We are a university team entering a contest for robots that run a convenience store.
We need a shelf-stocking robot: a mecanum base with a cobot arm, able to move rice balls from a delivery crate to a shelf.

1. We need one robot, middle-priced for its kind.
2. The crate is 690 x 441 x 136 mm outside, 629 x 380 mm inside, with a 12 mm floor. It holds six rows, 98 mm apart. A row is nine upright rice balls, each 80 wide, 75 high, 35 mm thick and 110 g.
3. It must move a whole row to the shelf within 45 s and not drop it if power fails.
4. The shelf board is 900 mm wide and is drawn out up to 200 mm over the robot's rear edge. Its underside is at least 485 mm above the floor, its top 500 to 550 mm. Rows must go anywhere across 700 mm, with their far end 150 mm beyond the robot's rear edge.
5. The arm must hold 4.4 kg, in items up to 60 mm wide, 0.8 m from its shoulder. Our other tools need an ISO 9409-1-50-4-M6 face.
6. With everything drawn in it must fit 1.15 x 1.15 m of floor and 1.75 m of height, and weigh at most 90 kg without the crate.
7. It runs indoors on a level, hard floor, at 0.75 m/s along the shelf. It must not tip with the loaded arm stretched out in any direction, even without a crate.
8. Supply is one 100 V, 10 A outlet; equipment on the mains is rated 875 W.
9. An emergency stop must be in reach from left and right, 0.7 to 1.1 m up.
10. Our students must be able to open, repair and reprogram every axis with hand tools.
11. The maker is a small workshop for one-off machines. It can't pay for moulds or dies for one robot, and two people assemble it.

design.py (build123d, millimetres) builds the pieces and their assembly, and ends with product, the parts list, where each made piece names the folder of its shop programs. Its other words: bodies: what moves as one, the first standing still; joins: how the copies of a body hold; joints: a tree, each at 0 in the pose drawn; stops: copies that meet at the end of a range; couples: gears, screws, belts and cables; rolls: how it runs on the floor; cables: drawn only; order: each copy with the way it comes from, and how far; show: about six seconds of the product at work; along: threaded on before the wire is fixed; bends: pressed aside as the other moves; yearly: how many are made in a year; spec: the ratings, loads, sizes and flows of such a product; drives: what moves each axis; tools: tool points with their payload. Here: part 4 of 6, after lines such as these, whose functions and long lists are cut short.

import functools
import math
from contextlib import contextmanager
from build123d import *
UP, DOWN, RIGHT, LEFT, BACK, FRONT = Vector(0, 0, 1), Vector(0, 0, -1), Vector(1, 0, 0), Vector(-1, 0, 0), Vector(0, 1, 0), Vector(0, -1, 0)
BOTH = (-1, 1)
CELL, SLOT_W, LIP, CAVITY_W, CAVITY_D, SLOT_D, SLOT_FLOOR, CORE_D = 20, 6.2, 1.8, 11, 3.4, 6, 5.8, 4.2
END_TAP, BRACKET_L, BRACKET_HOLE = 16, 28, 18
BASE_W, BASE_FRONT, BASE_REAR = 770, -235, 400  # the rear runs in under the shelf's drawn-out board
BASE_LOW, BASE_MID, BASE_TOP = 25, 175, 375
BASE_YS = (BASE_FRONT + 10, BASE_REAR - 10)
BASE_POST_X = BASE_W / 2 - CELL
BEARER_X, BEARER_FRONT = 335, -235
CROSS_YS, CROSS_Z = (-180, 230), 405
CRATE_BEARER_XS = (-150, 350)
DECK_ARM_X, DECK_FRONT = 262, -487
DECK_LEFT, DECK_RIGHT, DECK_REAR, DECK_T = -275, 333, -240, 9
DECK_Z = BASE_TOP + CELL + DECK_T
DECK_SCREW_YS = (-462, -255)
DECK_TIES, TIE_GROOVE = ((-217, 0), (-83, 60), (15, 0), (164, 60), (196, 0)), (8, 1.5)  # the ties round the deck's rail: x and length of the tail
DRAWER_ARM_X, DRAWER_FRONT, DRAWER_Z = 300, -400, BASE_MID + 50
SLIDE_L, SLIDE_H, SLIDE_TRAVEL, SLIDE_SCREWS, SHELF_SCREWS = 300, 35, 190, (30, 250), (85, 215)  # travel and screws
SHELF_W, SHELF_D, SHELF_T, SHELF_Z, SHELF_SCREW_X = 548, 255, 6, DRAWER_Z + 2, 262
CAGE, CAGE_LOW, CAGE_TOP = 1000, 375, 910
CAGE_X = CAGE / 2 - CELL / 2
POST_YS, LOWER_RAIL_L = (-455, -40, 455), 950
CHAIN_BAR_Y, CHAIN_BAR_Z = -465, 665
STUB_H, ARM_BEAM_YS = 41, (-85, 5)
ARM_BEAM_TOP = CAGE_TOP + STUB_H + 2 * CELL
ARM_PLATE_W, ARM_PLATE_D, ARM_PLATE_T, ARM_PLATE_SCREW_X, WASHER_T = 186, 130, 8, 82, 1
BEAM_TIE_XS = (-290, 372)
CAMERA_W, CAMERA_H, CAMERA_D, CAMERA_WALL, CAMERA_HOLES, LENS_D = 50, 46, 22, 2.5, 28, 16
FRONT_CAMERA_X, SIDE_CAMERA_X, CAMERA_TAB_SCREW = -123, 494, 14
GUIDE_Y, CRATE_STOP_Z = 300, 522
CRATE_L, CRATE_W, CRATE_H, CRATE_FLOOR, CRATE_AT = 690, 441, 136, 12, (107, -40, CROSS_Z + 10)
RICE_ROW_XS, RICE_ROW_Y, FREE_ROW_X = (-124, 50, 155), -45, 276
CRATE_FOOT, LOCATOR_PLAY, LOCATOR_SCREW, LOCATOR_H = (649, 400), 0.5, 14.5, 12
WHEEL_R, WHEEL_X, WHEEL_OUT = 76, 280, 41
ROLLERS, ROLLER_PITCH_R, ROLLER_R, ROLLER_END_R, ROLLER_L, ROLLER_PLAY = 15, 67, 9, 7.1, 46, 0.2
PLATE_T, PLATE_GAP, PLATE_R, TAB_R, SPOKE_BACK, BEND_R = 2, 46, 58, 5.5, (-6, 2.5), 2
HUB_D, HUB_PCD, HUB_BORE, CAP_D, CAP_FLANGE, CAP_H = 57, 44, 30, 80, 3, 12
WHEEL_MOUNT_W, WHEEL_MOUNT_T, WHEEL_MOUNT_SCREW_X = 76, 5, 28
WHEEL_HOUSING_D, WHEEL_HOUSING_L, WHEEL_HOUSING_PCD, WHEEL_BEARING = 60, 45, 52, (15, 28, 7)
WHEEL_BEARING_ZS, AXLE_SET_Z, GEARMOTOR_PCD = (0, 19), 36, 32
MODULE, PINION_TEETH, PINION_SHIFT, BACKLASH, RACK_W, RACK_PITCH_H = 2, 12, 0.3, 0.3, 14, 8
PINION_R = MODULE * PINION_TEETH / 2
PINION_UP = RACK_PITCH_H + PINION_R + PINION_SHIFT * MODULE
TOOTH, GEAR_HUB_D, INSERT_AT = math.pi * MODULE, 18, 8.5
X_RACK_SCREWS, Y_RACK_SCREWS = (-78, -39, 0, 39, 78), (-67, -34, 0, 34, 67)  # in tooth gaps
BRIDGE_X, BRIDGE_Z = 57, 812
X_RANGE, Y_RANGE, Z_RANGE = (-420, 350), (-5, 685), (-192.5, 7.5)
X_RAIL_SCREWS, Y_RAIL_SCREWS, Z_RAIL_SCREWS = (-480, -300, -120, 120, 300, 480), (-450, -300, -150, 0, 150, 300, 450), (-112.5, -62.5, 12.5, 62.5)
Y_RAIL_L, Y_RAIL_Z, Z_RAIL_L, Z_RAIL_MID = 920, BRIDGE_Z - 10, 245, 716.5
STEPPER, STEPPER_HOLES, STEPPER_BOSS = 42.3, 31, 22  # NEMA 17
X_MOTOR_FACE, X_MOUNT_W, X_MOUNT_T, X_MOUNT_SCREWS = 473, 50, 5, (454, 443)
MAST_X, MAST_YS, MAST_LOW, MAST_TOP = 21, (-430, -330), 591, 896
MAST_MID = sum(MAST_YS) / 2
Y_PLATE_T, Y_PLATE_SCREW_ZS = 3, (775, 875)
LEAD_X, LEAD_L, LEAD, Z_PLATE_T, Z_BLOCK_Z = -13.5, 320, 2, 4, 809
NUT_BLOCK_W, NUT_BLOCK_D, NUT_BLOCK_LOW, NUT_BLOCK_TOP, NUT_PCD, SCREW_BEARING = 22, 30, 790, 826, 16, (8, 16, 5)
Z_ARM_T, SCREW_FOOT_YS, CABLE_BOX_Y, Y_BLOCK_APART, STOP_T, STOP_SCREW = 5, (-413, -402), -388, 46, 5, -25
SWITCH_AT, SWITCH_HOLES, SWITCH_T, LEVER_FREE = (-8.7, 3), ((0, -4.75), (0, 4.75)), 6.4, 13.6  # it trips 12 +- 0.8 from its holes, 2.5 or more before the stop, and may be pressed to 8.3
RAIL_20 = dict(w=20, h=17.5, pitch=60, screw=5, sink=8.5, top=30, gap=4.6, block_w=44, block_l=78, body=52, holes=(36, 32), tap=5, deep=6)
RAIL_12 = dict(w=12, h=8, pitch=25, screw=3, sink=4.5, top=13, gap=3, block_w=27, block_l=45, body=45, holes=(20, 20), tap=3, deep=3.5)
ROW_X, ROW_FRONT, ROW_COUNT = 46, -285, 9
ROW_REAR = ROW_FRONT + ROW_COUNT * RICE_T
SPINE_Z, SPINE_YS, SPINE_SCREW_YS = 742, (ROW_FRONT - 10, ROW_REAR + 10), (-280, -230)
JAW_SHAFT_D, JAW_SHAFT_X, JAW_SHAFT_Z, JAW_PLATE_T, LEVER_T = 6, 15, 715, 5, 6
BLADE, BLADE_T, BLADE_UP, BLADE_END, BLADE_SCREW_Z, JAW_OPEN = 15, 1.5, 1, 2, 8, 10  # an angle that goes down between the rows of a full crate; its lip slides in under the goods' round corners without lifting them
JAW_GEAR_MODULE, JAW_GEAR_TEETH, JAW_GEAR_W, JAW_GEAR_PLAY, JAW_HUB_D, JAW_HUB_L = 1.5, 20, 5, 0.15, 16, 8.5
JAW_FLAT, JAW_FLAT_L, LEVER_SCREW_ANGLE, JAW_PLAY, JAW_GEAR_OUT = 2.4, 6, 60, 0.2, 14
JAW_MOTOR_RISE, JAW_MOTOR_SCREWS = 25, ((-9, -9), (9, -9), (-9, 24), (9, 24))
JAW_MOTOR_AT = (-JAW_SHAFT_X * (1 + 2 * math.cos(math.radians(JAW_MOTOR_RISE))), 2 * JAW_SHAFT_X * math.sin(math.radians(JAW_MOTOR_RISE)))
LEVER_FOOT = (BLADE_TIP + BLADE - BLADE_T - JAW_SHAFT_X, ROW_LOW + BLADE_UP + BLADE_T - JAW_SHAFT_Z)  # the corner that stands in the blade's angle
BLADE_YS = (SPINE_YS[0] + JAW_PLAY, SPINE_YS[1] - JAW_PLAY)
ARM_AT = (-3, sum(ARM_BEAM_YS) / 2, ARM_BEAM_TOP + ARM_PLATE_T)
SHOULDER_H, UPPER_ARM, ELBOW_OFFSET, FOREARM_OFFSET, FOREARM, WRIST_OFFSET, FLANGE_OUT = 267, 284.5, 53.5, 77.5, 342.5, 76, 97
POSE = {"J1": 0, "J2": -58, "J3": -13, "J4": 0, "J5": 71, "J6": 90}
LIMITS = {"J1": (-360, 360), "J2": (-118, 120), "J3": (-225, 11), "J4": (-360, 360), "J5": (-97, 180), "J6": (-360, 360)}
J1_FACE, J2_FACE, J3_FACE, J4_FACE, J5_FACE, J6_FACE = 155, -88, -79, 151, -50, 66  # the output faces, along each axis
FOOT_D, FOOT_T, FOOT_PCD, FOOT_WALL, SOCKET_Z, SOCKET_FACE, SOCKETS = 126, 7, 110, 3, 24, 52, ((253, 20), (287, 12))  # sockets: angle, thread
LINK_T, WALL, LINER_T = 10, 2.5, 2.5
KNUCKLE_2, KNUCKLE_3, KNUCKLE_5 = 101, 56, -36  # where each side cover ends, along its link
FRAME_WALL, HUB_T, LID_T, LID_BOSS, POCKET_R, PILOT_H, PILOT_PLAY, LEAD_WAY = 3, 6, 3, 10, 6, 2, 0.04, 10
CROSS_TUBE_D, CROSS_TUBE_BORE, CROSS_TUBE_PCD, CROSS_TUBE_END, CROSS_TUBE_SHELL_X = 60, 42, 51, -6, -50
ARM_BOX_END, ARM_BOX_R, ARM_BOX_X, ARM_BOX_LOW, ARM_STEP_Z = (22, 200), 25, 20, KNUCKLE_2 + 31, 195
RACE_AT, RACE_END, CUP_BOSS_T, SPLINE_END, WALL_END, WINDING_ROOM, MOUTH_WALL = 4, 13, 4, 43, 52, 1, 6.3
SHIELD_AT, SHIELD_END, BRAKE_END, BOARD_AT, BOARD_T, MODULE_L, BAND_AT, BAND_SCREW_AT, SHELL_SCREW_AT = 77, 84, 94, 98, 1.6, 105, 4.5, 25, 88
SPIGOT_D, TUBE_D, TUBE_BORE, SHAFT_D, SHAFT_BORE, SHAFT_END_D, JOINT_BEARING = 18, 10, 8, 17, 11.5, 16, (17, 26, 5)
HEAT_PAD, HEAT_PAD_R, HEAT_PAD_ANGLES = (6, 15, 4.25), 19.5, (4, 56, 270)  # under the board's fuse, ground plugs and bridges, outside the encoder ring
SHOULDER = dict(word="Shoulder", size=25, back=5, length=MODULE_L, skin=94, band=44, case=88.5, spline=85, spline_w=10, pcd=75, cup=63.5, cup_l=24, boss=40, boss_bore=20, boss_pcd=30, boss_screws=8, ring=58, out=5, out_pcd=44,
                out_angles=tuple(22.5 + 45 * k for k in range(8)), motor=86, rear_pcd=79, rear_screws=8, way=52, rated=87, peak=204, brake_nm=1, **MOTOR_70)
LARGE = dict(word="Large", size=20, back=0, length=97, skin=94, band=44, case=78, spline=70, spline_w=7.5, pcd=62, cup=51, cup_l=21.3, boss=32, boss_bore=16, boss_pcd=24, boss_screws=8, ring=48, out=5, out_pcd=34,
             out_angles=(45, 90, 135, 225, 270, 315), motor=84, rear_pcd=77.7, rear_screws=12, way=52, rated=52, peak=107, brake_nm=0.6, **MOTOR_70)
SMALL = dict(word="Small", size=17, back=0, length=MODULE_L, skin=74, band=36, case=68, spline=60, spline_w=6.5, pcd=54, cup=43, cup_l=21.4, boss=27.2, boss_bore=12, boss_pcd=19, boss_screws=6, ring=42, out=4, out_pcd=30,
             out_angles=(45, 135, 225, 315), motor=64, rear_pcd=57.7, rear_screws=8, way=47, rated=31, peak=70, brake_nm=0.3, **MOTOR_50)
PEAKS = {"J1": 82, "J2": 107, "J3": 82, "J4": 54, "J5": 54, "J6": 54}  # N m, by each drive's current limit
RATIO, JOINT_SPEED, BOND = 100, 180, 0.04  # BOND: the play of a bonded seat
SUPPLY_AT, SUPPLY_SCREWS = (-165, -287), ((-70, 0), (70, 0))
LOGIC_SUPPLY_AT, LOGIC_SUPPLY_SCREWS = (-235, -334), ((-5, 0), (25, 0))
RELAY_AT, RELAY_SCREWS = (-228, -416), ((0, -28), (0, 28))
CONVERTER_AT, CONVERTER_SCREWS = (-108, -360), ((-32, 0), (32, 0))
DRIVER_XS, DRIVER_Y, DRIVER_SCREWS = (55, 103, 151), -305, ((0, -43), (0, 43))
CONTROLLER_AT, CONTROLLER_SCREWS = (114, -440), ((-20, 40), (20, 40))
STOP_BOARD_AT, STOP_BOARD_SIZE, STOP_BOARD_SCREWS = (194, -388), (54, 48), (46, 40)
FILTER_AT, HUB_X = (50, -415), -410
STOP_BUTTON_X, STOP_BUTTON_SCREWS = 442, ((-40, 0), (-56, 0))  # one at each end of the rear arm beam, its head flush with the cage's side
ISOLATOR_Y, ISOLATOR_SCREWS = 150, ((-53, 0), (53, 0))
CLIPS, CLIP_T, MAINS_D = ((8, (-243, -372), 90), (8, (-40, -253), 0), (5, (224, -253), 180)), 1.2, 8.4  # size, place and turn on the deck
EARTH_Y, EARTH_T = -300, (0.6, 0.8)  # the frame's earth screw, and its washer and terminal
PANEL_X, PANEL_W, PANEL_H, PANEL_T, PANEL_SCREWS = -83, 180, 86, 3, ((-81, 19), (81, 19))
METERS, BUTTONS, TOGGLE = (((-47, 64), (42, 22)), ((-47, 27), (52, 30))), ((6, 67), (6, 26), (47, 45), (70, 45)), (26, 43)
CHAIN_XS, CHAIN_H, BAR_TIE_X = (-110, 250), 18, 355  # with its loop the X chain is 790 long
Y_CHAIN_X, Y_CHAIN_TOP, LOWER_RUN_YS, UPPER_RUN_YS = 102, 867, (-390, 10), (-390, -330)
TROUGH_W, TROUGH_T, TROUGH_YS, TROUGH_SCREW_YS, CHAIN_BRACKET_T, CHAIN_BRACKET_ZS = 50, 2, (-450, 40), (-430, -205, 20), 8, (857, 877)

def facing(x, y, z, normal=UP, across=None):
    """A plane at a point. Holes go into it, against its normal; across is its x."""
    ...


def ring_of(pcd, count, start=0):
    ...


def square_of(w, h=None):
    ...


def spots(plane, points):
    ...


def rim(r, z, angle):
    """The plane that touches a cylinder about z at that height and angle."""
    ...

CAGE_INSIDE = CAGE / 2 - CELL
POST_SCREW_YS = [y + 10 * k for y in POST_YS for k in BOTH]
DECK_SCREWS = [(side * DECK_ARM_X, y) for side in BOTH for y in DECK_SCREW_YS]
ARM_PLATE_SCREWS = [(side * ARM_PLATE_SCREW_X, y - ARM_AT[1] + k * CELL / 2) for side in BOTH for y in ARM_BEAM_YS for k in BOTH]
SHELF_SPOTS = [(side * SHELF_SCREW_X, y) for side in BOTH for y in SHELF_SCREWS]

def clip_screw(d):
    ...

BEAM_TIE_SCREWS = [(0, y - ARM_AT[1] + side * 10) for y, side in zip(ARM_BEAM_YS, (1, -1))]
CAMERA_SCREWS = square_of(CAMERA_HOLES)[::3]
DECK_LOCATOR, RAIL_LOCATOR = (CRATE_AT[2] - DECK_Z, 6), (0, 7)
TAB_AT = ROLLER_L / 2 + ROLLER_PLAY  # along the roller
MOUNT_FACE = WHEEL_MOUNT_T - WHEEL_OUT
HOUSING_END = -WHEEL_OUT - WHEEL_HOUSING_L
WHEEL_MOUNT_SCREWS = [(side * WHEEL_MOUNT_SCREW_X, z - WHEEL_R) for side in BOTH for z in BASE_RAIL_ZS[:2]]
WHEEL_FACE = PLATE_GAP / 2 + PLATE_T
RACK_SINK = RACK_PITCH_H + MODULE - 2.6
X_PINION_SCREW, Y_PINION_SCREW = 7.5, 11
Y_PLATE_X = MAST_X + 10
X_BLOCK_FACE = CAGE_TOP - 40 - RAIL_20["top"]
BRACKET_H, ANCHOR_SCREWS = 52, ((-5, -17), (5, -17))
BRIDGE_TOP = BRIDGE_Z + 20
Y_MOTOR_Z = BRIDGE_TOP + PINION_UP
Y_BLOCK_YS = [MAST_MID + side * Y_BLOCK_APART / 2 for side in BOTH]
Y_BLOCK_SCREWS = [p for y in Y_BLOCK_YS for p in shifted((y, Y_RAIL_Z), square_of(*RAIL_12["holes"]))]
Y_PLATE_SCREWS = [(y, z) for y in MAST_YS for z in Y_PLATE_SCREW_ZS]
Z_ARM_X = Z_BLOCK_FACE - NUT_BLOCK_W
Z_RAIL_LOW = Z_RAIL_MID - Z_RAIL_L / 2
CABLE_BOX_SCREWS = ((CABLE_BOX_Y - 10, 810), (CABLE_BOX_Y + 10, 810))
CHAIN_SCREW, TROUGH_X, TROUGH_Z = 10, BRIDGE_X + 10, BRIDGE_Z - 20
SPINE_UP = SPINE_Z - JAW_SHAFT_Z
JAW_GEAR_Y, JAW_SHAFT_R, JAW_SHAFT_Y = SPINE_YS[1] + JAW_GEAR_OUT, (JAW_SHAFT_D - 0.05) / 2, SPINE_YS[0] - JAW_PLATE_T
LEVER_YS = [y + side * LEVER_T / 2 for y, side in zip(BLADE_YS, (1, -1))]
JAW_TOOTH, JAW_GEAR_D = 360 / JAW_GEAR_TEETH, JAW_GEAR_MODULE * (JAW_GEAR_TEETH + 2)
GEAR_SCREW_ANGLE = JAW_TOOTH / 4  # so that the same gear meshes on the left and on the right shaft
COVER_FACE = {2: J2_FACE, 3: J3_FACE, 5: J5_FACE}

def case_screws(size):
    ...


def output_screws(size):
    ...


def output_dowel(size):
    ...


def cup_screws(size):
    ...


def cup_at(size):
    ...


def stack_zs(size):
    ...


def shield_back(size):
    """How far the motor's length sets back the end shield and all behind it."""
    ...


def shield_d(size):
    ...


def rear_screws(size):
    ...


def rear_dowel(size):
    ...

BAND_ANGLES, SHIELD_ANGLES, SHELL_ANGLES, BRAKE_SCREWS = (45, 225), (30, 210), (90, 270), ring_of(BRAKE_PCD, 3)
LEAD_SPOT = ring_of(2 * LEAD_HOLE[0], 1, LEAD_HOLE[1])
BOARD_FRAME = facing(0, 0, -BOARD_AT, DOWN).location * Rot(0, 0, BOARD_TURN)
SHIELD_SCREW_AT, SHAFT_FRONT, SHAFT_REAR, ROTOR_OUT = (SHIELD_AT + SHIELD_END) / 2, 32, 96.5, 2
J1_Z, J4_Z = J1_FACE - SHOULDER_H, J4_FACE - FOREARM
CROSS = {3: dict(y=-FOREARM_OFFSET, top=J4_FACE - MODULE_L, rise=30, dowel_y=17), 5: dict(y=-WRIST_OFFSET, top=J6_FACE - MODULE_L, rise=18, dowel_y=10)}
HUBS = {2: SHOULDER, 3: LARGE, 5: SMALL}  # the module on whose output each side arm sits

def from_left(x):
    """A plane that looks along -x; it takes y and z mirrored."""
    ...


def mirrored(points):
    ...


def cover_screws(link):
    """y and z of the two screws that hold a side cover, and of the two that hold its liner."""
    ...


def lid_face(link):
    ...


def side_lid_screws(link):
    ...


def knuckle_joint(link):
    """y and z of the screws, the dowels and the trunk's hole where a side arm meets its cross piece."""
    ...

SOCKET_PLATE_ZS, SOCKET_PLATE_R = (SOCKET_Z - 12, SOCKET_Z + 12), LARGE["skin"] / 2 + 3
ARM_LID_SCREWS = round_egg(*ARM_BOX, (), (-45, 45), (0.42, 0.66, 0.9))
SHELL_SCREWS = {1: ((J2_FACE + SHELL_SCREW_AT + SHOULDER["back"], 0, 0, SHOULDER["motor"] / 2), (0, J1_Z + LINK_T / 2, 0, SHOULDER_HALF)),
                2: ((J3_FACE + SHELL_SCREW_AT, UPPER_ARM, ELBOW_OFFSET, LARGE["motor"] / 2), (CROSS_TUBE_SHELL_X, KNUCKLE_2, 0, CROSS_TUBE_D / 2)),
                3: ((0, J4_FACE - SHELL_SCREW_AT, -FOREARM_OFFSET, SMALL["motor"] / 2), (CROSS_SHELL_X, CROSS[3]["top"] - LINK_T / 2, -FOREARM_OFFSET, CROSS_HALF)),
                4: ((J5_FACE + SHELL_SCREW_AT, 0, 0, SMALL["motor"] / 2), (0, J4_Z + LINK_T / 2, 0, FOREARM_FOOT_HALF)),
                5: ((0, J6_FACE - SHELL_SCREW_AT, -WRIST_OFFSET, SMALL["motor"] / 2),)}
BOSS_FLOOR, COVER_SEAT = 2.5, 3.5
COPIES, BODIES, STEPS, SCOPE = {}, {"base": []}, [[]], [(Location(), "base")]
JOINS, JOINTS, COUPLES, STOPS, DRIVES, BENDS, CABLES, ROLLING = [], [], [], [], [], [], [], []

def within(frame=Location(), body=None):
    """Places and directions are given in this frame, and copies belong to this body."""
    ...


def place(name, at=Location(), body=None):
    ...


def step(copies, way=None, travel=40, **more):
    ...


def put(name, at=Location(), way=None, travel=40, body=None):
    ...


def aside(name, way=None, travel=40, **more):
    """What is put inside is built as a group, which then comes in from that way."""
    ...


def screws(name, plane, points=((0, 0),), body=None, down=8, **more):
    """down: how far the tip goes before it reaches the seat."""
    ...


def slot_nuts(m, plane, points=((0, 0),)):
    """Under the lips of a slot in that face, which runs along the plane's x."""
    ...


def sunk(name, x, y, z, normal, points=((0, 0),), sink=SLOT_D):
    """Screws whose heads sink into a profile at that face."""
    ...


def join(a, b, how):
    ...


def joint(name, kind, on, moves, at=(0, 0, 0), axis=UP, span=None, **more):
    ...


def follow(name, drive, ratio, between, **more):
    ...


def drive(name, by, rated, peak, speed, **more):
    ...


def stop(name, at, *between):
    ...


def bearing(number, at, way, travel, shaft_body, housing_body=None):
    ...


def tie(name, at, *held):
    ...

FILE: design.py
def wheel(name, hand):
    """In the wheel's frame; what turns is drawn with a roller on the floor."""
    turning, top = Rot(0, 0, -90), facing(0, 0, -WHEEL_OUT)
    slot_nuts(5, top, WHEEL_MOUNT_SCREWS)
    with aside(f"{name} drive", UP, 200):
        housing = put("Wheel bearing housing")
        outboard, inboard = (Pos(0, 0, -WHEEL_OUT - z - WHEEL_BEARING[2]) for z in WHEEL_BEARING_ZS)
        rings = [bearing(6902, outboard, UP, 30, name)]
        put("Wheel mount", way=UP)
        axle = put("Wheel axle", turning, UP, 60, name)  # a tube through the empty inboard seat backs the inner ring
        rings.append(bearing(6902, inboard, DOWN, 30, name))  # pressed on both its rings at once, with the axle's flange and the mount on the anvil
        put("Axle collar", turning, DOWN, 30, name)
        with aside(f"{name} motor", DOWN):
            put("Wheel motor plate")
            face = Pos(0, 0, HOUSING_END - WHEEL_MOUNT_T)
            motor = step([place("Wheel motor", face), place("Wheel motor shaft", face * turning, name)], DOWN)
            screws("Cap screw M4x10", facing(0, 0, HOUSING_END), ring_of(GEARMOTOR_PCD, 4))
        screws("Cap screw M4x55", facing(0, 0, HOUSING_END - WHEEL_MOUNT_T, DOWN), ring_of(WHEEL_HOUSING_PCD, 4, 45))
        screws("Set screw M4x8", rim(0.4 * 7.98 + 8, -WHEEL_OUT - AXLE_SET_Z, -90), body=name)
    screws("Cap screw M5x10", facing(0, 0, MOUNT_FACE), WHEEL_MOUNT_SCREWS)
    for inner, outer in rings:
        join(inner, axle, "press")
        join(outer, housing, "press")
    joint(name, "hinge", "base", name)
    drive(name, motor, 2.7, 5, 660)  # the driver's current limit sets the peak
    plate, rollers = "Left wheel plate" if hand < 0 else "Right wheel plate", []
    with within(turning, name):
        with aside(f"{name} rim", UP):
            put("Wheel hub")
            put(plate, way=UP)
            put(plate, Rot(180, 0, 0), DOWN)
            put("Wheel cap", way=UP)
            for k in range(ROLLERS):
                with within(Rot(0, 0, 360 * k / ROLLERS) * facing(ROLLER_PITCH_R, 0, 0, Vector(0, hand, 1).normalized()).location):
                    rollers.append(step([place("Roller", body=f"{name} roller {k + 1}"), place("Roller sleeve")], RIGHT, 25)[0])
                    joint(f"{name} roller {k + 1}", "hinge", name, f"{name} roller {k + 1}")
                    screws("Wheel screw M4x60", facing(0, 0, TAB_AT + PLATE_T))
                    put("Lock nut M4", facing(0, 0, -TAB_AT - PLATE_T, DOWN), DOWN, 14)
        screws("Wheel screw M5x65", facing(0, 0, WHEEL_FACE + CAP_H - 5), ring_of(HUB_PCD, 6))
    ROLLING.append([name, *rollers])


def wheels():
    for side, end in ((-1, "left"), (1, "right")):
        for face, out, row in ((BASE_FRONT, FRONT, "front"), (BASE_REAR, BACK, "rear")):
            with within(Plane(Vector(side * WHEEL_X, face, WHEEL_R) + out * WHEEL_OUT, x_dir=UP.cross(out), z_dir=out).location):
                wheel(f"{row} {end} wheel", int(side * out.Y))


def drawer():
    ends = []
    for side in BOTH:
        slot_nuts(5, facing(side * DRAWER_ARM_X, 0, BASE_MID + 20), [(0, y) for y in BASE_YS])
        put("Drawer arm", Pos(side * DRAWER_ARM_X, 0, DRAWER_Z - 10), UP)
        sunk("Cap screw M5x35", side * DRAWER_ARM_X, 0, DRAWER_Z + 10, UP, [(0, y) for y in BASE_YS], 10)
        with within(Pos(side * (DRAWER_ARM_X - 10), DRAWER_FRONT, DRAWER_Z) * Rot(0, 90 - 90 * side, 0)):
            slot_nuts(5, facing(0, 0, 0, LEFT), [(y, 0) for y in SLIDE_SCREWS])
            ends = step([place("Drawer slide channel"), place("Drawer slide runner", body="drawer")], LEFT)
            screws("Button screw M5x6", facing(-1.2, 0, 0, LEFT), [(y, 0) for y in SLIDE_SCREWS], down=40)
    with within(facing(DRAWER_ARM_X + 10, ISOLATOR_Y, DRAWER_Z, RIGHT).location):
        slot_nuts(5, Plane.XY, ISOLATOR_SCREWS)
        with aside("isolator", UP):
            step([place("Isolator box"), place("Isolator knob")])
        screws("Cap screw M5x8", facing(0, 0, 3), ISOLATOR_SCREWS)
    with within(Pos(0, DRAWER_FRONT, SHELF_Z), "drawer"):
        deck = put("Lower deck", way=UP)
        screws("Cap screw M4x10", facing(0, 0, SHELF_T), SHELF_SPOTS)
        join(put("Laptop", Pos(0, 124, SHELF_T), UP), deck, "rests")
        joint("drawer", "slide", "base", "drawer", (DRAWER_ARM_X - 18, SLIDE_L / 2, -2), FRONT, (0, SLIDE_TRAVEL), holds_by=ends)  # by the slides' own detents
    for at in (0, SLIDE_TRAVEL):
        stop("drawer", at, *ends)


def base_top():
    for y in BASE_YS:
        put("Base top rail", Pos(0, y, BASE_TOP - 10), UP)
        sunk("Cap screw M5x25", 0, y, BASE_TOP, UP, [(side * BASE_POST_X + 10 * k, 0) for side in BOTH for k in BOTH])
    for name, x in (("Top bearer", -BEARER_X), ("Deck arm", -DECK_ARM_X), ("Deck arm", DECK_ARM_X), ("Top bearer", BEARER_X)):
        slot_nuts(5, facing(x, 0, BASE_TOP), [(0, y) for y in BASE_YS])
        put(name, Pos(x, 0, BASE_TOP + 10), UP)
        sunk("Cap screw M5x18", x, 0, BASE_TOP + CELL, UP, [(0, y) for y in BASE_YS], 7)
        slot_nuts(5, facing(x, 0, BASE_TOP + CELL, UP, BACK), [(y, 0) for y in CROSS_YS + DECK_SCREW_YS * (name == "Deck arm")])
    rail = put("Deck rail", Pos(0, DECK_FRONT + 10, BASE_TOP + 10), FRONT)
    for side in BOTH:
        sunk("Cap screw M5x25", side * (DECK_ARM_X + 10), DECK_FRONT + 10, BASE_TOP + 10, RIGHT * side)
    for x, tail in DECK_TIES:
        tie("Long deck cable tie" if tail else "Deck cable tie", Pos(x, DECK_FRONT + 10, BASE_TOP + 10) * Rot(0, 180, 0), rail)
    earth = facing(-DECK_ARM_X - 10, EARTH_Y, BASE_TOP + 10, LEFT, FRONT)
    slot_nuts(5, earth)
    put("Toothed washer", earth, LEFT)
    put("Earth terminal", earth.offset(EARTH_T[0]), LEFT)
    screws("Button screw M5x6", earth.offset(sum(EARTH_T)))
    crosses = []
    for y in CROSS_YS:
        crosses.append(put("Cross member", Pos(0, y, CROSS_Z), UP))
        sunk("Cap screw M5x18", 0, y, CROSS_Z + 10, UP, [(side * x, 0) for side in BOTH for x in (BEARER_X, DECK_ARM_X)], 7)
    bearers = step([place("Crate bearer", Pos(x, 0, CROSS_Z)) for x in CRATE_BEARER_XS], UP)
    for y, out in zip(CROSS_YS, (FRONT, BACK)):
        for x in CRATE_BEARER_XS:
            sunk("Cap screw M5x25", x, y + 10 * out.Y, CROSS_Z, out)
    left, rear = CRATE_AT[0] - CRATE_FOOT[0] / 2 - LOCATOR_PLAY, CRATE_AT[1] + CRATE_FOOT[1] / 2 + LOCATOR_PLAY
    for x, y, out in ((left, CROSS_YS[0], LEFT), *((x, rear, BACK) for x in CRATE_BEARER_XS)):
        with within(facing(x, y, CRATE_AT[2], UP, out).location):
            slot_nuts(5, facing(LOCATOR_SCREW, 0, 0))
            put("Crate locator", way=UP)
            screws("Cap screw M5x12", facing(LOCATOR_SCREW, 0, RAIL_LOCATOR[1]))
    hub = put("USB hub", Pos(HUB_X, CROSS_YS[0], CROSS_Z + 10), UP)
    tie("Rail cable tie", Pos(HUB_X, CROSS_YS[0], CROSS_Z + 6), hub, crosses[0])
    return [crosses[0], *bearers]


def upper_deck():
    with within(Pos(0, 0, DECK_Z)):
        with aside("upper deck", UP):
            deck = put("Upper deck")
            for names, at, points in ((["Power supply", "Terminal cover"], SUPPLY_AT, SUPPLY_SCREWS), (["Logic supply"], LOGIC_SUPPLY_AT, LOGIC_SUPPLY_SCREWS)):
                step([place(name, Pos(*at)) for name in names], UP)
                screws("Cap screw M4x14", facing(*at, -DECK_T, DOWN), points)
            for d, (x, y), turn in CLIPS:
                with within(Pos(x, y) * Rot(0, 0, turn)):
                    put(f"Cable clip {d}", way=UP)
                    screws("Cap screw M4x18", facing(clip_screw(d), 0, 2 * CLIP_T))
                    put("Lock nut M4", facing(clip_screw(d), 0, -DECK_T, DOWN), DOWN, 14)
        screws("Cap screw M5x14", Plane.XY, DECK_SCREWS[:-1])
        put("Front crate locator", facing(DECK_ARM_X, DECK_SCREW_YS[1] + LOCATOR_SCREW, 0, UP, FRONT), UP)
        screws("Cap screw M5x20", facing(0, 0, DECK_LOCATOR[1]), DECK_SCREWS[-1:], down=25)
        for names, at, points, t in ((["Stop relay"], RELAY_AT, RELAY_SCREWS, 2), (["Converter"], CONVERTER_AT, CONVERTER_SCREWS, 2), (["Controller", "Controller shield"], CONTROLLER_AT, CONTROLLER_SCREWS, 4),
                                     *((["Stepper driver", "Driver terminals"], (x, DRIVER_Y), DRIVER_SCREWS, 2) for x in DRIVER_XS)):
            parts = step([place(name, Pos(*at)) for name in names], UP)
            if names[0] == "Controller":
                join(*parts, "press")
            screws("Tapping screw 2.9x13" if t > 2 else "Tapping screw 2.9x9.5", facing(*at, t), points)
        with within(Pos(*STOP_BOARD_AT)):
            step([place("Board spacer", spot) for spot in spots(Plane.XY, square_of(*STOP_BOARD_SCREWS))], UP)
            put("Stop board", Pos(0, 0, BOARD_AT - BRAKE_END), UP)
            screws("Tapping screw 2.9x13", facing(0, 0, BOARD_AT - BRAKE_END + BOARD_T), square_of(*STOP_BOARD_SCREWS))
        join(put("Ferrite filter", Pos(*FILTER_AT) * Rot(0, 0, -40), UP), deck, "rests")
        with within(Pos(PANEL_X, DECK_FRONT)):
            with aside("control panel", UP):
                panel = put("Control panel")
                for name, ((x, z), _) in zip(("Voltmeter", "Counter"), METERS):
                    join(put(name, facing(x, 0, z, FRONT), FRONT, 20), panel, "snap")
                for name, (x, z) in zip(("Lit push button",) * 2 + ("Push button",) * 2, BUTTONS):
                    put(name, facing(x, 0, z, FRONT), FRONT, 30)
                    put("Button nut", facing(x, PANEL_T, z, BACK), BACK, 25)
                put("Toggle switch", facing(TOGGLE[0], PANEL_T, TOGGLE[1], FRONT), BACK, 30)
                put("Toggle nut", facing(TOGGLE[0], 0, TOGGLE[1], FRONT), FRONT, 25)
            screws("Tapping screw 2.9x9.5", facing(0, 0, 3), PANEL_SCREWS, down=PANEL_H)


def cage():
    for side in BOTH:
        x, out = side * CAGE_X, RIGHT * side
        with aside(f"side frame {'left' if side < 0 else 'right'}", out):
            put("Lower side rail", Pos(x, 0, CAGE_LOW + 20))
            posts = step([place("Cage post" if k else "Front post", Pos(x, y, 0)) for k, y in enumerate(POST_YS)], UP)
            sunk("Cap screw M5x45", x, 0, CAGE_LOW, DOWN, [(0, -y) for y in POST_SCREW_YS])
            put("Upper side rail", Pos(x, 0, CAGE_TOP - 20), UP)
            sunk("Cap screw M5x45", x, 0, CAGE_TOP, UP, [(0, y) for y in POST_SCREW_YS])
        sunk("Cap screw M5x25", side * CAGE / 2, 0, CROSS_Z, out, [(y, 0) for y in CROSS_YS])
        for y in CROSS_YS:
            with within(Plane((side * CAGE_INSIDE, y - 10, CROSS_Z), x_dir=-out, z_dir=UP * side).location):
                faces = facing(BRACKET_HOLE, 0, 0, BACK), facing(0, BRACKET_HOLE, 0, RIGHT)
                for face in faces:
                    slot_nuts(5, face)
                put("Corner bracket", way=Vector(1, 1, 0).normalized())
                for face in faces:
                    screws("Cap screw M5x8", face.offset(3), down=30)
        with within(Pos(side * CAGE_INSIDE, GUIDE_Y, CROSS_Z) * Rot(0, 0, 90 + 90 * side)):
            slot_nuts(5, facing(0, 0, 0, RIGHT), [(k * 16, 0) for k in BOTH])
            put("Shelf guide", way=RIGHT)
            screws("Cap screw M5x10", facing(5, 0, 0, RIGHT), [(k * 16, 0) for k in BOTH])
        if side < 0:
            for z in (480, 790):
                tie("Post cable tie", Plane((x, POST_YS[1] - 5.5, z), x_dir=UP, z_dir=RIGHT), posts[1])
    with within(Pos(CAGE_INSIDE, POST_YS[1], CRATE_STOP_Z) * Rot(0, 0, 180)):
        slot_nuts(5, facing(0, 0, 0, RIGHT, UP), [(0, k * 10) for k in BOTH])
        put("Crate stop", way=RIGHT)
        screws("Cap screw M5x10", facing(5, 0, 0, RIGHT), [(k * 10, 0) for k in BOTH], down=30)


def mount_rail(name, size, holes, blocks):
    """In the rail's frame; blocks: name, place and body of what runs on it."""
    points = [(x, 0) for x in holes]
    slot_nuts(size["screw"], Plane.XY, points)
    copies = step([place(name), *(place(*b) for b in blocks)], UP)
    screws("Cap screw M5x14" if size["screw"] == 5 else "Cap screw M3x8", facing(0, 0, size["h"] - size["sink"]), points)
    return copies[1:]


def mount_rack(name, gaps, way=UP):
    points = [(k * TOOTH, 0) for k in gaps]
    slot_nuts(3, Plane.XY, points)
    copy = put(name, way=way, travel=25)
    screws("Cap screw M3x8", facing(0, 0, RACK_PITCH_H + MODULE - RACK_SINK), points)
    return copy


def end_stop(plane, met_by=None, raised=0):
    """With what meets it, the stop carries a home switch; raised: on spacers, so that its lever passes over a rail."""
    with within(plane.location):
        slot_nuts(5, Plane.XY, [(STOP_SCREW, 0)])
        copy = put("End stop", way=UP, travel=15)
        screws("Cap screw M5x10", facing(STOP_SCREW, 0, STOP_T))
        if met_by:
            if raised:
                step([place("Board spacer", spot) for spot in spots(facing(*SWITCH_AT, STOP_T), SWITCH_HOLES)], UP, 15)
            _, lever = step([place(name, Pos(*SWITCH_AT, STOP_T + raised)) for name in ("Home switch", "Home switch lever")], UP, 15)
            screws(f"Cap screw M2x{10 + raised}", facing(*SWITCH_AT, STOP_T + raised + SWITCH_T), SWITCH_HOLES)
            BENDS.append([lever, met_by])  # the lever swings on a hinge of its own
    return copy


def in_mesh(offset):
    """The turn that puts a pinion's tooth into the nearest gap, when it stands so far along its rack."""
    return math.degrees((round(offset / TOOTH) * TOOTH - offset) / PINION_R)


def fit_gear(name, z, bears_at):
    """A printed gear, with a set screw in a brass insert; bears_at: the radius at which the screw meets the shaft."""
    with aside(f"{name} {len(COPIES.get(name, [])) + 1}", UP):
        gear, seat = put(name), rim(INSERT_AT, z, 0)
        join(put("Insert M3x4", seat, seat.z_dir, 12), gear, "press")  # it is knurled and melted in
    screws("Set screw M3x6", rim(bears_at + 6, z, 0))
    return gear


def stepper(at, turn, body, way=DOWN):
    return step([place("Stepper caps", at), place("Stepper stack", at), place("Stepper shaft", at * turn, body)], way)

def bridge():
    for turn, row in ((0, "front"), (180, "rear")):
        with within(Rot(0, 0, turn)):
            x = BRIDGE_X if turn == 0 else -BRIDGE_X
            with aside(f"{row} beam", FRONT):
                put("Top beam", Pos(0, -CAGE_X, CAGE_TOP - 20))
                with within(facing(0, -CAGE_X, CAGE_TOP - 40, DOWN).location):
                    mount_rail("X rail", RAIL_20, X_RAIL_SCREWS, [(name, Pos(x, 0, 0), "bridge") for name in ("X block", "X block end caps")])
            sunk("Cap screw M5x25", 0, -CAGE / 2, CAGE_TOP - 20, FRONT, square_of(2 * CAGE_X, CELL))
    ends = [Pos(BRIDGE_X, 0, 0) * Rot(0, 0, turn) for turn in (0, 180)]
    with within(body="bridge"):
        with aside("bridge", DOWN, 60):
            put("Bridge beam", Pos(BRIDGE_X, 0, BRIDGE_Z))
            with within(facing(BRIDGE_X - 10, 0, Y_RAIL_Z, LEFT).location):
                y_blocks = mount_rail("Y rail", RAIL_12, Y_RAIL_SCREWS, [("Y block", Pos(y, 0, 0), "mast") for y in Y_BLOCK_YS])
            for at, y, copy, way in zip(Y_RANGE, Y_BLOCK_YS, y_blocks, (BACK, FRONT)):
                stop("Y", at, copy, end_stop(facing(BRIDGE_X - 10, y + at - way.Y * RAIL_12["body"] / 2, BRIDGE_Z + 10, LEFT, way), copy if way is BACK else None))
            with within(facing(BRIDGE_X, 0, BRIDGE_TOP, UP, BACK).location):
                y_rack = mount_rack("Y rack", Y_RACK_SCREWS)
            side_face, points = facing(TROUGH_X, 0, TROUGH_Z + CELL / 2, RIGHT), [(y, 0) for y in TROUGH_SCREW_YS]
            slot_nuts(5, side_face, points)
            put("Chain trough", Pos(TROUGH_X, 0, TROUGH_Z), RIGHT)
            step([place("Washer M5", spot) for spot in spots(side_face.offset(TROUGH_T), points)], RIGHT, 15)
            screws("Cap screw M5x8", side_face.offset(TROUGH_T + WASHER_T), points)
            for end in ends:
                with within(end * Pos(0, -CAGE_X, X_BLOCK_FACE)):
                    put("Bridge bracket", way=FRONT)
                    screws("Cap screw M5x20", facing(0, -17, BRIDGE_Z - X_BLOCK_FACE, FRONT), ((0, -10), (0, 10)))
        mounts, shafts = [], []
        for end, row, side in zip(ends, ("front", "rear"), (1, -1)):
            with within(end):
                screws("Cap screw M5x25", facing(0, -CAGE_X, X_BLOCK_FACE - 20, DOWN), square_of(*RAIL_20["holes"]), down=40)
                slot_nuts(5, facing(0, 0, BRIDGE_TOP, UP, FRONT), [(y, 0) for y in X_MOUNT_SCREWS])
                mounts.append(put("X motor mount", Pos(0, 0, BRIDGE_TOP), UP, 130))
                screws("Cap screw M5x12", facing(0, 0, BRIDGE_TOP + 7), [(0, -y) for y in X_MOUNT_SCREWS])
                with within(facing(0, -X_MOTOR_FACE, CAGE_TOP + PINION_UP, FRONT).location):
                    turn = Rot(0, 0, 90 + in_mesh(side * BRIDGE_X))
                    motor = stepper(Rot(0, 0, 0), turn, f"X {row} pinion")
                    screws("Cap screw M3x10", facing(0, 0, X_MOUNT_T), square_of(STEPPER_HOLES))
                    with within(Plane((-side * BRIDGE_X, -PINION_UP, CAGE_X - X_MOTOR_FACE), x_dir=RIGHT, z_dir=BACK).location, "base"):
                        x_rack = mount_rack("X rack", X_RACK_SCREWS, FRONT)
                    with within(turn, f"X {row} pinion"):
                        gear = fit_gear("X pinion", X_PINION_SCREW, 2)
                    joint(f"X {row} pinion", "hinge", "bridge", f"X {row} pinion")
                    follow(f"X {row} pinion", "X", -side * math.degrees(1 / PINION_R), [gear, x_rack])
                    shafts.append(motor)
        with within(ends[0] * Pos(0, -CAGE_X, X_BLOCK_FACE - BRACKET_H)):
            put("Chain anchor", way=DOWN)
            screws("Tapping screw 2.9x9.5", facing(0, 0, -3, DOWN), [(x, -y) for x, y in ANCHOR_SCREWS])
    for at, way in zip(X_RANGE, (RIGHT, LEFT)):
        stop("X", at, mounts[0], end_stop(facing(BRIDGE_X + at - way.X * X_MOUNT_W / 2, -CAGE_INSIDE, CAGE_TOP - 30, BACK, way), mounts[0] if way is LEFT else None))
    joint("X", "slide", "base", "bridge", (BRIDGE_X, -CAGE_X, X_BLOCK_FACE + 20), RIGHT, X_RANGE)
    drive("X", [shafts[0][0], shafts[0][2]], 50, 70, 300)  # two motors, 0.3 N m each when running, on pinions of radius 12
    return y_rack


OVER_CRATE = {"X": FREE_ROW_X - ROW_X, "Y": RICE_ROW_Y - (ROW_FRONT + ROW_REAR) / 2}  # the gripper stands over a free row


def mast(y_rack):
    with within(body="mast"):
        with aside("mast", LEFT, 60):
            put("Y carriage plate", Pos(Y_PLATE_X, 0, 0))
            with within(facing(Y_PLATE_X, MAST_MID, Y_MOTOR_Z, RIGHT).location):
                turn = Rot(0, 0, 90 + in_mesh(MAST_MID))
                y_motor = stepper(Rot(0, 0, 0), turn, "Y pinion")
                screws("Cap screw M3x8", facing(0, 0, Y_PLATE_T), square_of(STEPPER_HOLES))
                with within(turn, "Y pinion"):
                    gear = fit_gear("Y pinion", Y_PINION_SCREW, 2)
                joint("Y pinion", "hinge", "mast", "Y pinion")
            with aside("mast frame", LEFT, 60):
                put("Mast tie", Pos(MAST_X, 0, MAST_LOW - 10))
                step([place("Mast upright", Pos(MAST_X, y, 0)) for y in MAST_YS], UP)
                sunk("Cap screw M5x25", MAST_X, 0, MAST_LOW - CELL, DOWN, [(0, -y) for y in MAST_YS])
                slot_nuts(5, facing(Y_PLATE_X, 0, 0, RIGHT, UP), [(z, -y) for y, z in Y_PLATE_SCREWS])
            screws("Cap screw M5x8", Plane.YZ.offset(Y_PLATE_X + Y_PLATE_T), Y_PLATE_SCREWS)
            with within(facing(MAST_X - 10, MAST_YS[0], Z_RAIL_MID, LEFT, UP).location):
                z_block, = mount_rail("Z rail", RAIL_12, Z_RAIL_SCREWS, [("Z block", Pos(Z_BLOCK_Z - Z_RAIL_MID, 0, 0), "lift")])
            stop("Z", Z_RANGE[1], z_block, end_stop(facing(MAST_X - 10, MAST_YS[0], Z_RAIL_LOW + Z_RAIL_L, LEFT, DOWN), z_block, raised=4))
            slot_nuts(5, facing(MAST_X - 10, 0, MAST_LOW - 10, LEFT), [(y, 0) for y in SCREW_FOOT_YS])
            foot = put("Screw foot", Pos(LEAD_X, MAST_YS[0], Z_RAIL_LOW), LEFT)
            screws("Cap screw M5x40", facing(Z_ARM_X, 0, MAST_LOW - 10, LEFT), [(y, 0) for y in SCREW_FOOT_YS])
            inner, outer = bearing(688, Pos(LEAD_X, MAST_YS[0], Z_RAIL_LOW - 5), UP, 20, "lead screw")
        screws("Cap screw M3x6", facing(Y_PLATE_X, 0, 0, LEFT, FRONT), [(-y, z) for y, z in Y_BLOCK_SCREWS])
        with within(body="lift"):
            with aside("nut block", LEFT), within(Pos(LEAD_X, MAST_YS[0], NUT_BLOCK_TOP)):
                put("Nut block")
                nut = put("Lead nut", way=UP)
                screws("Cap screw M3x8", facing(0, 0, 3.5), ring_of(NUT_PCD, 4, 45))
            put("Z arm", Pos(Z_ARM_X, 0, 0), LEFT)
            screws("Cap screw M3x30", facing(Z_ARM_X - Z_ARM_T, MAST_YS[0], Z_BLOCK_Z, LEFT), square_of(*RAIL_12["holes"]))
            put("Cable box", Pos(Z_ARM_X - Z_ARM_T, 0, 0), LEFT)
            screws("Cap screw M3x8", facing(Z_ARM_X - Z_ARM_T - 4, 0, 0, LEFT, FRONT), [(-y, z) for y, z in CABLE_BOX_SCREWS])
        with aside("Z motor", UP, LEAD_L + 10):
            put("Z motor plate", Pos(0, 0, MAST_TOP))
            with within(facing(LEAD_X, MAST_YS[0], MAST_TOP + Z_PLATE_T, DOWN).location):
                z_motor = step([place("Screw stepper caps", Rot(0, 0, 180)), place("Screw stepper stack"), place("Lead screw", body="lead screw")], DOWN, LEAD_L + 10)
                screws("Cap screw M3x8", facing(0, 0, Z_PLATE_T), square_of(STEPPER_HOLES))
        screws("Cap screw M5x16", facing(MAST_X, 0, MAST_TOP + Z_PLATE_T), [(0, y) for y in MAST_YS])
    join(outer, foot, "press")
    join(inner, z_motor[2], "press")  # the ring is a push fit on the thread's crests, so that the motor draws out upward
    stop("Z", Z_RANGE[0], z_block, foot)
    joint("Y", "slide", "bridge", "mast", (BRIDGE_X - 15, MAST_MID, Y_RAIL_Z), BACK, Y_RANGE)
    joint("Z", "slide", "mast", "lift", (MAST_X - 15, MAST_YS[0], Z_BLOCK_Z), UP, Z_RANGE, after=OVER_CRATE)
    joint("lead screw", "hinge", "mast", "lead screw", (LEAD_X, MAST_YS[0], MAST_TOP + 20))
    follow("Y pinion", "Y", -math.degrees(1 / PINION_R), [gear, y_rack])
    follow("lead screw", "Z", -360 / LEAD, [z_motor[2], nut])
    drive("Y", [y_motor[0], y_motor[2]], 25, 35, 300)
    drive("Z", [z_motor[0], z_motor[2]], 140, 235, 25)  # 0.15 N m at full speed and 0.25 when slow, on Tr8 x 2 at 30 %; the screw locks itself


def y_chain():
    face = facing(MAST_X, MAST_YS[1] + 10, 0, BACK, UP)
    with within(body="mast"):
        slot_nuts(5, face, [(z, 0) for z in CHAIN_BRACKET_ZS])
        put("Chain bracket", way=BACK)
        step([place("Washer M5", spot) for spot in spots(face.offset(CHAIN_BRACKET_T), [(z, 0) for z in CHAIN_BRACKET_ZS])], BACK, 15)
        screws("Cap screw M5x14", face.offset(CHAIN_BRACKET_T + WASHER_T), [(z, 0) for z in CHAIN_BRACKET_ZS])
    for name, body, y, z, t, screw in (("Y chain lower run", "bridge", LOWER_RUN_YS[1], TROUGH_Z + TROUGH_T, TROUGH_T, 12), ("Y chain upper run", "mast", UPPER_RUN_YS[1], Y_CHAIN_TOP, CHAIN_BRACKET_T, 18)):
        with within(Pos(Y_CHAIN_X, y, z) * Rot(0, 0, 90), body):
            put(name, way=UP, travel=25)
            screws(f"Cap screw M4x{screw}", facing(-CHAIN_SCREW, 0, 3), down=20)
            put("Lock nut M4", facing(-CHAIN_SCREW, 0, -t, DOWN), DOWN, 14)


def jaw_gear(body, at, turn):
    with within(facing(at[0], JAW_GEAR_Y, at[1], BACK, LEFT).location * Rot(0, 0, turn), body):
        gear = put("Jaw gear", way=UP, travel=20)
        screws("Set screw M4x5", rim(JAW_FLAT + 5, -JAW_HUB_L / 2, GEAR_SCREW_ANGLE))
    return gear


def row_gripper():
    jaws, flats = ((1, "right jaw"), (-1, "left jaw")), {side: 90 + side * (90 - LEVER_SCREW_ANGLE) for side in BOTH}
    meshed = (JAW_TOOTH / 2 + 2 * JAW_MOTOR_RISE - flats[-1] + GEAR_SCREW_ANGLE) % JAW_TOOTH + 4 * JAW_TOOTH
    with within(body="lift"):
        step([place("Gripper spacer", facing(Z_ARM_X, y, SPINE_Z, RIGHT)) for y in SPINE_SCREW_YS], RIGHT)
        with aside("row gripper", path=[[40, 0, 0], [0, 0, -40], [0, 860, 0]]), within(Pos(ROW_X, 0, JAW_SHAFT_Z)):
            put("Gripper spine", Pos(0, 0, SPINE_UP))
            slot_nuts(5, facing(-10, 0, SPINE_UP, LEFT), [(y, 0) for y in SPINE_SCREW_YS])
            for name, y, out in (("Front jaw plate", SPINE_YS[0] - JAW_PLATE_T, FRONT), ("Rear jaw plate", SPINE_YS[1], BACK)):
                put(name, Pos(0, y, 0), out)
                screws("Cap screw M5x16", facing(0, y + JAW_PLATE_T * (out is BACK), SPINE_UP, out))
            for side, name in jaws:
                with within(Pos(side * JAW_SHAFT_X, 0, 0), name):
                    levers = [Plane((0, y, 0), x_dir=RIGHT * side, z_dir=FRONT * side) for y in LEVER_YS]
                    back, low = side * (LEVER_FOOT[0] + BLADE_T), LEVER_FOOT[1]
                    with aside(name, DOWN):
                        put("Jaw blade", Pos(back, sum(BLADE_YS) / 2, low - BLADE_T) * Rot(0, 0, 90 + 90 * side))
                        step([place("Jaw lever", lever) for lever in levers], UP)
                        screws("Button screw M3x8", facing(back, 0, low + BLADE_SCREW_Z, RIGHT * side), [(y, 0) for y in LEVER_YS])
                    put("Jaw shaft", facing(0, JAW_SHAFT_Y, 0, BACK, LEFT).location * Rot(0, 0, flats[side] - 90), FRONT, 380)
                    for lever in levers:
                        with within(lever.location):
                            screws("Set screw M3x5", rim(JAW_FLAT + 5, 0, LEVER_SCREW_ANGLE))
                    joint(name, "hinge", "lift", name, (0, SPINE_YS[1], 0), BACK, (-JAW_OPEN, 0) if side > 0 else None)
            with within(facing(JAW_MOTOR_AT[0], SPINE_YS[1], JAW_MOTOR_AT[1], BACK, LEFT).location):
                motor = step([place("Jaw motor"), place("Jaw motor shaft", Rot(0, 0, meshed + GEAR_SCREW_ANGLE), "jaw motor")], DOWN, 25)
                screws("Button screw M3x10", facing(0, 0, JAW_PLATE_T), JAW_MOTOR_SCREWS)
                joint("jaw motor", "hinge", "lift", "jaw motor")
            gears = [jaw_gear(name, (side * JAW_SHAFT_X, 0), flats[side] - GEAR_SCREW_ANGLE) for side, name in jaws] + [jaw_gear("jaw motor", JAW_MOTOR_AT, meshed)]
        screws("Cap screw M5x70", facing(Z_ARM_X - Z_ARM_T, 0, SPINE_Z, LEFT), [(y, 0) for y in SPINE_SCREW_YS])
    follow("left jaw", "right jaw", -1, [gears[1], gears[0]])
    follow("jaw motor", "left jaw", -1, [gears[2], gears[1]])
    drive("right jaw", motor, 0.8, 2, 120)  # a row of 1 kg pushes the jaws open with 0.45 N m, which the worm holds without current


def chain_bar():
    bar = put("Chain bar", Pos(0, CHAIN_BAR_Y, CHAIN_BAR_Z), FRONT)
    for side in BOTH:
        sunk("Cap screw M5x25", side * CAGE / 2, CHAIN_BAR_Y, CHAIN_BAR_Z, RIGHT * side)
    with within(Pos(0, CHAIN_BAR_Y, CHAIN_BAR_Z + 10)):
        slot_nuts(5, facing(CHAIN_XS[1] - CHAIN_SCREW, 0, 0))
        put("Drag chain", Pos(CHAIN_XS[1], 0), UP)
        screws("Button screw M5x8", facing(CHAIN_XS[1] - CHAIN_SCREW, 0, 3))
    tie("Rail cable tie", Pos(BAR_TIE_X, CHAIN_BAR_Y, CHAIN_BAR_Z + 6), bar)


def camera(name, at, plane, points, screw):
    """plane: the profile's face under the housing's tab."""
    slot_nuts(5, plane, points)
    with aside(f"camera {len(COPIES.get('Camera', [])) + 1}", plane.z_dir), within(at):
        put(name)
        put("Camera", facing(0, CAMERA_WALL + 8, CAMERA_H / 2, FRONT), BACK)
        screws("Tapping screw 2.9x9.5", facing(0, CAMERA_WALL + 9.6, CAMERA_H / 2, BACK), CAMERA_SCREWS)
    screws(f"Cap screw M5x{screw}", plane.offset(screw - 5), points)


def arm_beams():
    beams = []
    for y in ARM_BEAM_YS:
        slot_nuts(5, facing(0, y, CAGE_TOP, UP, BACK), square_of(CELL, 2 * CAGE_X))
        step([place("Beam stub", Pos(side * CAGE_X, y, CAGE_TOP)) for side in BOTH], UP)
        beams.append(put("Arm beam", Pos(0, y, ARM_BEAM_TOP - 20), UP))
        sunk("Cap screw M5x80", 0, y, ARM_BEAM_TOP, UP, square_of(2 * CAGE_X, CELL))
    for x in (-420, -165):
        tie("Beam cable tie", Pos(x, ARM_BEAM_YS[0] - 5.5, ARM_BEAM_TOP - 20), beams[0])
    with within(Pos(*ARM_AT)):
        slot_nuts(5, facing(0, 0, -ARM_PLATE_T), ARM_PLATE_SCREWS)
        put("Arm plate", way=UP)
        step([place("Washer M5", spot) for spot in spots(Plane.XY, ARM_PLATE_SCREWS)], UP, 15)
        screws("Cap screw M5x14", facing(0, 0, WASHER_T), ARM_PLATE_SCREWS)
    for x in BEAM_TIE_XS:
        with within(Pos(x, ARM_AT[1], ARM_BEAM_TOP)):
            slot_nuts(5, Plane.XY, BEAM_TIE_SCREWS)
            put("Beam tie", way=UP)
            screws("Cap screw M5x10", facing(0, 0, 5), BEAM_TIE_SCREWS)
    for side, word in zip(BOTH, ("left", "right")):
        with within(facing(side * STOP_BUTTON_X, ARM_BEAM_YS[1] + 20, ARM_BEAM_TOP - 30, BACK, RIGHT * side).location):
            slot_nuts(5, Plane.XY, STOP_BUTTON_SCREWS)
            with aside(f"{word} stop button", UP):
                step([place("Stop button box"), place("Stop button", facing(30, 0, 22, RIGHT))])
            screws("Cap screw M5x8", facing(0, 0, 3), STOP_BUTTON_SCREWS)
    front = ARM_BEAM_YS[0] - 20
    camera("Front camera housing", Pos(FRONT_CAMERA_X, front - CAMERA_D, ARM_BEAM_TOP - 2), facing(FRONT_CAMERA_X, front, ARM_BEAM_TOP - 10, FRONT), [(k * CAMERA_TAB_SCREW, 0) for k in BOTH], 10)
    for side in BOTH:
        camera("Side camera housing", Pos(side * SIDE_CAMERA_X, ARM_BEAM_YS[0], ARM_BEAM_TOP) * Rot(0, 0, 90 * side), facing(side * (SIDE_CAMERA_X - CAMERA_D - 8), ARM_BEAM_YS[0], ARM_BEAM_TOP), [(0, k * 10) for k in BOTH], 8)


MODULES = {}


def joint_module(name, size, at, on, moves):
    """A module is built aside, comes in from its output's side on to its pilot and dowel, and is screwed on by its rear face."""
    word, rotor, output, set_back = size["word"], f"{name} rotor", Rot(0, 0, POSE[name] + 180 * (name == "J3")), Pos(0, 0, -size["back"])
    behind = Pos(0, 0, -shield_back(size))
    with within(at.location, on):
        MODULES[name] = (SCOPE[-1][0], SCOPE[-1][0] * set_back * behind, on, moves)
        with aside(f"{name} module", UP, 70):
            with within(set_back):
                housing = put(f"{word} motor housing")
                front = bearing(6803, Pos(0, 0, -WALL_END), DOWN, 70, rotor)
                stator = put(f"{word} stator", way=DOWN, travel=70)
                with aside(f"{name} rotor", DOWN, 90):
                    shaft = put(f"{word} rotor shaft", body=rotor)
                    magnets = put(f"{word} rotor", way=DOWN, travel=50, body=rotor)
            with within(set_back * behind):
                with aside(f"{name} shield", DOWN):
                    shield = put(f"{word} end shield")
                    rear = bearing(6803, Pos(0, 0, -SHIELD_AT - JOINT_BEARING[2]), UP, 15, rotor)
                    bush = put("Lead bush", Pos(*LEAD_SPOT[0]), UP, 15)
                for angle in SHIELD_ANGLES:
                    screws("Set screw M3x6", rim(shield_d(size) / 2 + 6, -SHIELD_SCREW_AT, angle))
                brake_magnet, brake = step([place(f"{word} brake magnet"), place(f"{word} brake disc", body=rotor)], DOWN)
                motor_ring = put("Motor encoder ring", way=DOWN, body=rotor)
                step([place("Board spacer", spot) for spot in spots(facing(0, 0, -BOARD_AT), BRAKE_SCREWS)], DOWN)
                for pad in step([place("Thermal pad", BOARD_FRAME * Rot(0, 0, angle) * Pos(HEAT_PAD_R, 0, BRAKE_END - BOARD_AT)) for angle in HEAT_PAD_ANGLES], DOWN):
                    join(pad, brake_magnet, "glue")
                put("Drive board", BOARD_FRAME, DOWN)
                screws("Cap screw M3x20", facing(0, 0, -BOARD_AT - BOARD_T, DOWN), BRAKE_SCREWS)
            with within(set_back):
                seal = put("Shaft seal", way=UP)
                generator = put(f"{word} wave generator", way=UP, body=rotor)
                put(f"{word} circular spline", way=UP)
            put(f"{word} gear housing", way=UP, travel=55)
            with aside(f"{name} output", UP, 120):
                ring, _ = step([place(f"{word} output ring", output, moves), place(f"{word} outer race")])
                with within(output, moves):
                    tube = put("Long cable tube" if shield_back(size) else "Cable tube", set_back, DOWN)
                    cup = put(f"{word} flexspline", way=DOWN, travel=100 + shield_back(size))
                    screws("Cap screw M5x10", facing(0, 0, -cup_at(size) - CUP_BOSS_T, DOWN), cup_screws(size))
                    v_ring = put("V-ring", set_back, DOWN, 85 + shield_back(size))
            screws(f"Cap screw M3x{45 + size['back']}", facing(0, 0, -RACE_AT), case_screws(size))
            output_ring = put("Output encoder ring", set_back * behind, DOWN, body=moves)
            put(f"{word} joint band", way=UP, travel=60)
            for angle in BAND_ANGLES:
                screws("Countersunk screw M3x12" if size is LARGE else "Countersunk screw M3x8", rim(size["skin"] / 2, -BAND_SCREW_AT, angle))
            dowel = put("Dowel 3x10", output * Pos(*output_dowel(size)[0], -5), UP, body=moves)
            dowels(facing(0, 0, -size["length"], DOWN), rear_dowel(size), housing, "Dowel 3x10")
        screws("Cap screw M3x16", facing(0, 0, -size["length"] - LINK_T, DOWN), rear_screws(size))
        joint(name, "hinge", on, moves, (0, 0, -9), UP, [limit - POSE[name] for limit in LIMITS[name]])
        joint(rotor, "hinge", on, rotor, (0, 0, stack_zs(size)[0]))
    follow(rotor, name, -RATIO, [generator, cup], unit=True)
    drive(name, [stator, magnets], size["rated"], PEAKS[name], JOINT_SPEED, brake=True)
    for a, b in ((front[0], shaft), (rear[0], shaft), (front[1], housing), (rear[1], shield), (seal, housing), (v_ring, tube), (bush, shield), (dowel, ring)):
        join(a, b, "press")
    for a, b in ((stator, housing), (magnets, shaft), (generator, shaft), (brake, shaft), (motor_ring, shaft), (tube, ring), (output_ring, tube)):
        join(a, b, "glue")


def side_arm_group(link, name):
    arm = put(name)
    join(put("Lead grommet", facing(COVER_FACE[link], *knuckle_joint(link)[2], LEFT), LEFT, 25), arm, "press")
    put(f"Link {link} liner", way=RIGHT)
    screws("Countersunk screw M3x6", Plane.YZ.offset(COVER_FACE[link] + LINER_T), cover_screws(link))
    return arm


def dowels(plane, points, held_by, name="Dowel 5x12"):
    """Pressed in to half their length."""
    length = int(name.rpartition("x")[2])
    for pin in step([place(name, spot) for spot in spots(plane.offset(-length / 2), points)], plane.z_dir, length):
        join(pin, held_by, "press")


def on_output(face, size, frame, t=LINK_T):
    """Screws a link's frame to the output face, and lines its bore."""
    screws(f"Cap screw M{size['out']}x{t + 6}", face.offset(t), output_screws(size))
    join(put("Cable bush" if t == LINK_T else "Short cable bush", face, face.z_dir, 12), frame, "press")


def shell(link, side):
    put(f"Link {link} {'front' if side < 0 else 'rear'} shell", way=BACK * side, travel=70)
    for x, z, y, out in SHELL_SCREWS[link]:
        screws("Button screw M3x8", facing(x, y + side * (out + BOSS_FLOOR), z, BACK * side), down=22)


def shells(link):
    for side in BOTH:
        shell(link, side)


def close_side_arm(link, name, arm):
    on_output(facing(COVER_FACE[link], 0, 0, LEFT, UP), HUBS[link], arm, HUB_T)
    put(name, way=LEFT)
    screws("Countersunk screw M4x10", from_left(lid_face(link)), mirrored(side_lid_screws(link)))
    put(f"Link {link} cover", way=LEFT)
    screws("Button screw M3x8", from_left(lid_face(link) - COVER_SEAT), mirrored(cover_screws(link)))


def arm_foot():
    seats = [(word, rim(SOCKET_FACE, SOCKET_Z, angle)) for (angle, _), word in zip(SOCKETS, ("Power", "Signal"))]
    with aside("arm foot", UP):
        put("Arm foot")
        joint_module("J1", LARGE, facing(0, 0, J1_FACE), "base", "link 1")
        with aside("socket plate", FRONT):
            put("Socket plate")
            for word, seat in seats:
                put(f"{word} socket", seat, seat.z_dir)
                put(f"{word} socket nut", seat.offset(-3), -seat.z_dir, 15)
        for z in SOCKET_PLATE_ZS:
            screws("Countersunk screw M3x6", rim(SOCKET_PLATE_R, z, 270))
    screws("Cap screw M5x14", facing(0, 0, FOOT_T), ring_of(FOOT_PCD, 5, 90))
    for word, seat in seats:
        put(f"{word} plug", seat, seat.z_dir, 20)


def shoulder():
    on_output(facing(0, 0, J1_Z), LARGE, put("Shoulder frame", way=UP))
    joint_module("J2", SHOULDER, facing(J2_FACE, 0, 0, LEFT, UP), "link 1", "link 2")
    shells(1)


def upper_arm():
    points, pins, _ = knuckle_joint(2)
    with aside("upper arm", LEFT):
        arm = side_arm_group(2, "Shoulder side arm")
        with aside("cross tube", RIGHT):
            tube = put("Cross tube", facing(J2_FACE, 0, KNUCKLE_2, RIGHT, UP))
            dowels(from_left(J2_FACE), pins, tube)
            dowels(Plane.YZ.offset(CROSS_TUBE_END), pins, tube)
        screws("Cap screw M5x16", from_left(J2_FACE - HUB_T), points)
        with aside("upper arm box", RIGHT):
            put("Upper arm")
            put("Upper arm lid", way=LEFT)
            screws("Countersunk screw M4x10", from_left(CROSS_TUBE_END - LID_T), mirrored(ARM_LID_SCREWS))
        screws("Cap screw M5x35", Plane.YZ.offset(ARM_BOX_X), points)
    close_side_arm(2, "Shoulder side lid", arm)
    joint_module("J3", LARGE, facing(J3_FACE, ELBOW_OFFSET, UPPER_ARM, LEFT, UP), "link 2", "link 3")
    shell(2, 1)

def knuckle(link, word, name):
    """Elbow and wrist: a side arm on one module's output, and a cross piece that carries the next module.
    That module's leads are plugged in before the shells close; they then go back through the joint to the link before, which is still half open."""
    cross, (points, pins, _) = CROSS[link], knuckle_joint(link)
    with aside(word.lower(), LEFT, 160):
        arm = side_arm_group(link, f"{word} side arm")
        with aside(f"{word.lower()} cross piece", RIGHT):
            dowels(from_left(COVER_FACE[link]), mirrored(pins), put(f"{word} cross piece"))
        screws("Cap screw M5x16", from_left(COVER_FACE[link] - HUB_T), mirrored(points))
        joint_module(name, SMALL, facing(0, cross["y"], cross["top"] + MODULE_L), f"link {link}", f"link {link + 1}")
        shells(link)
    close_side_arm(link, f"{word} side lid", arm)
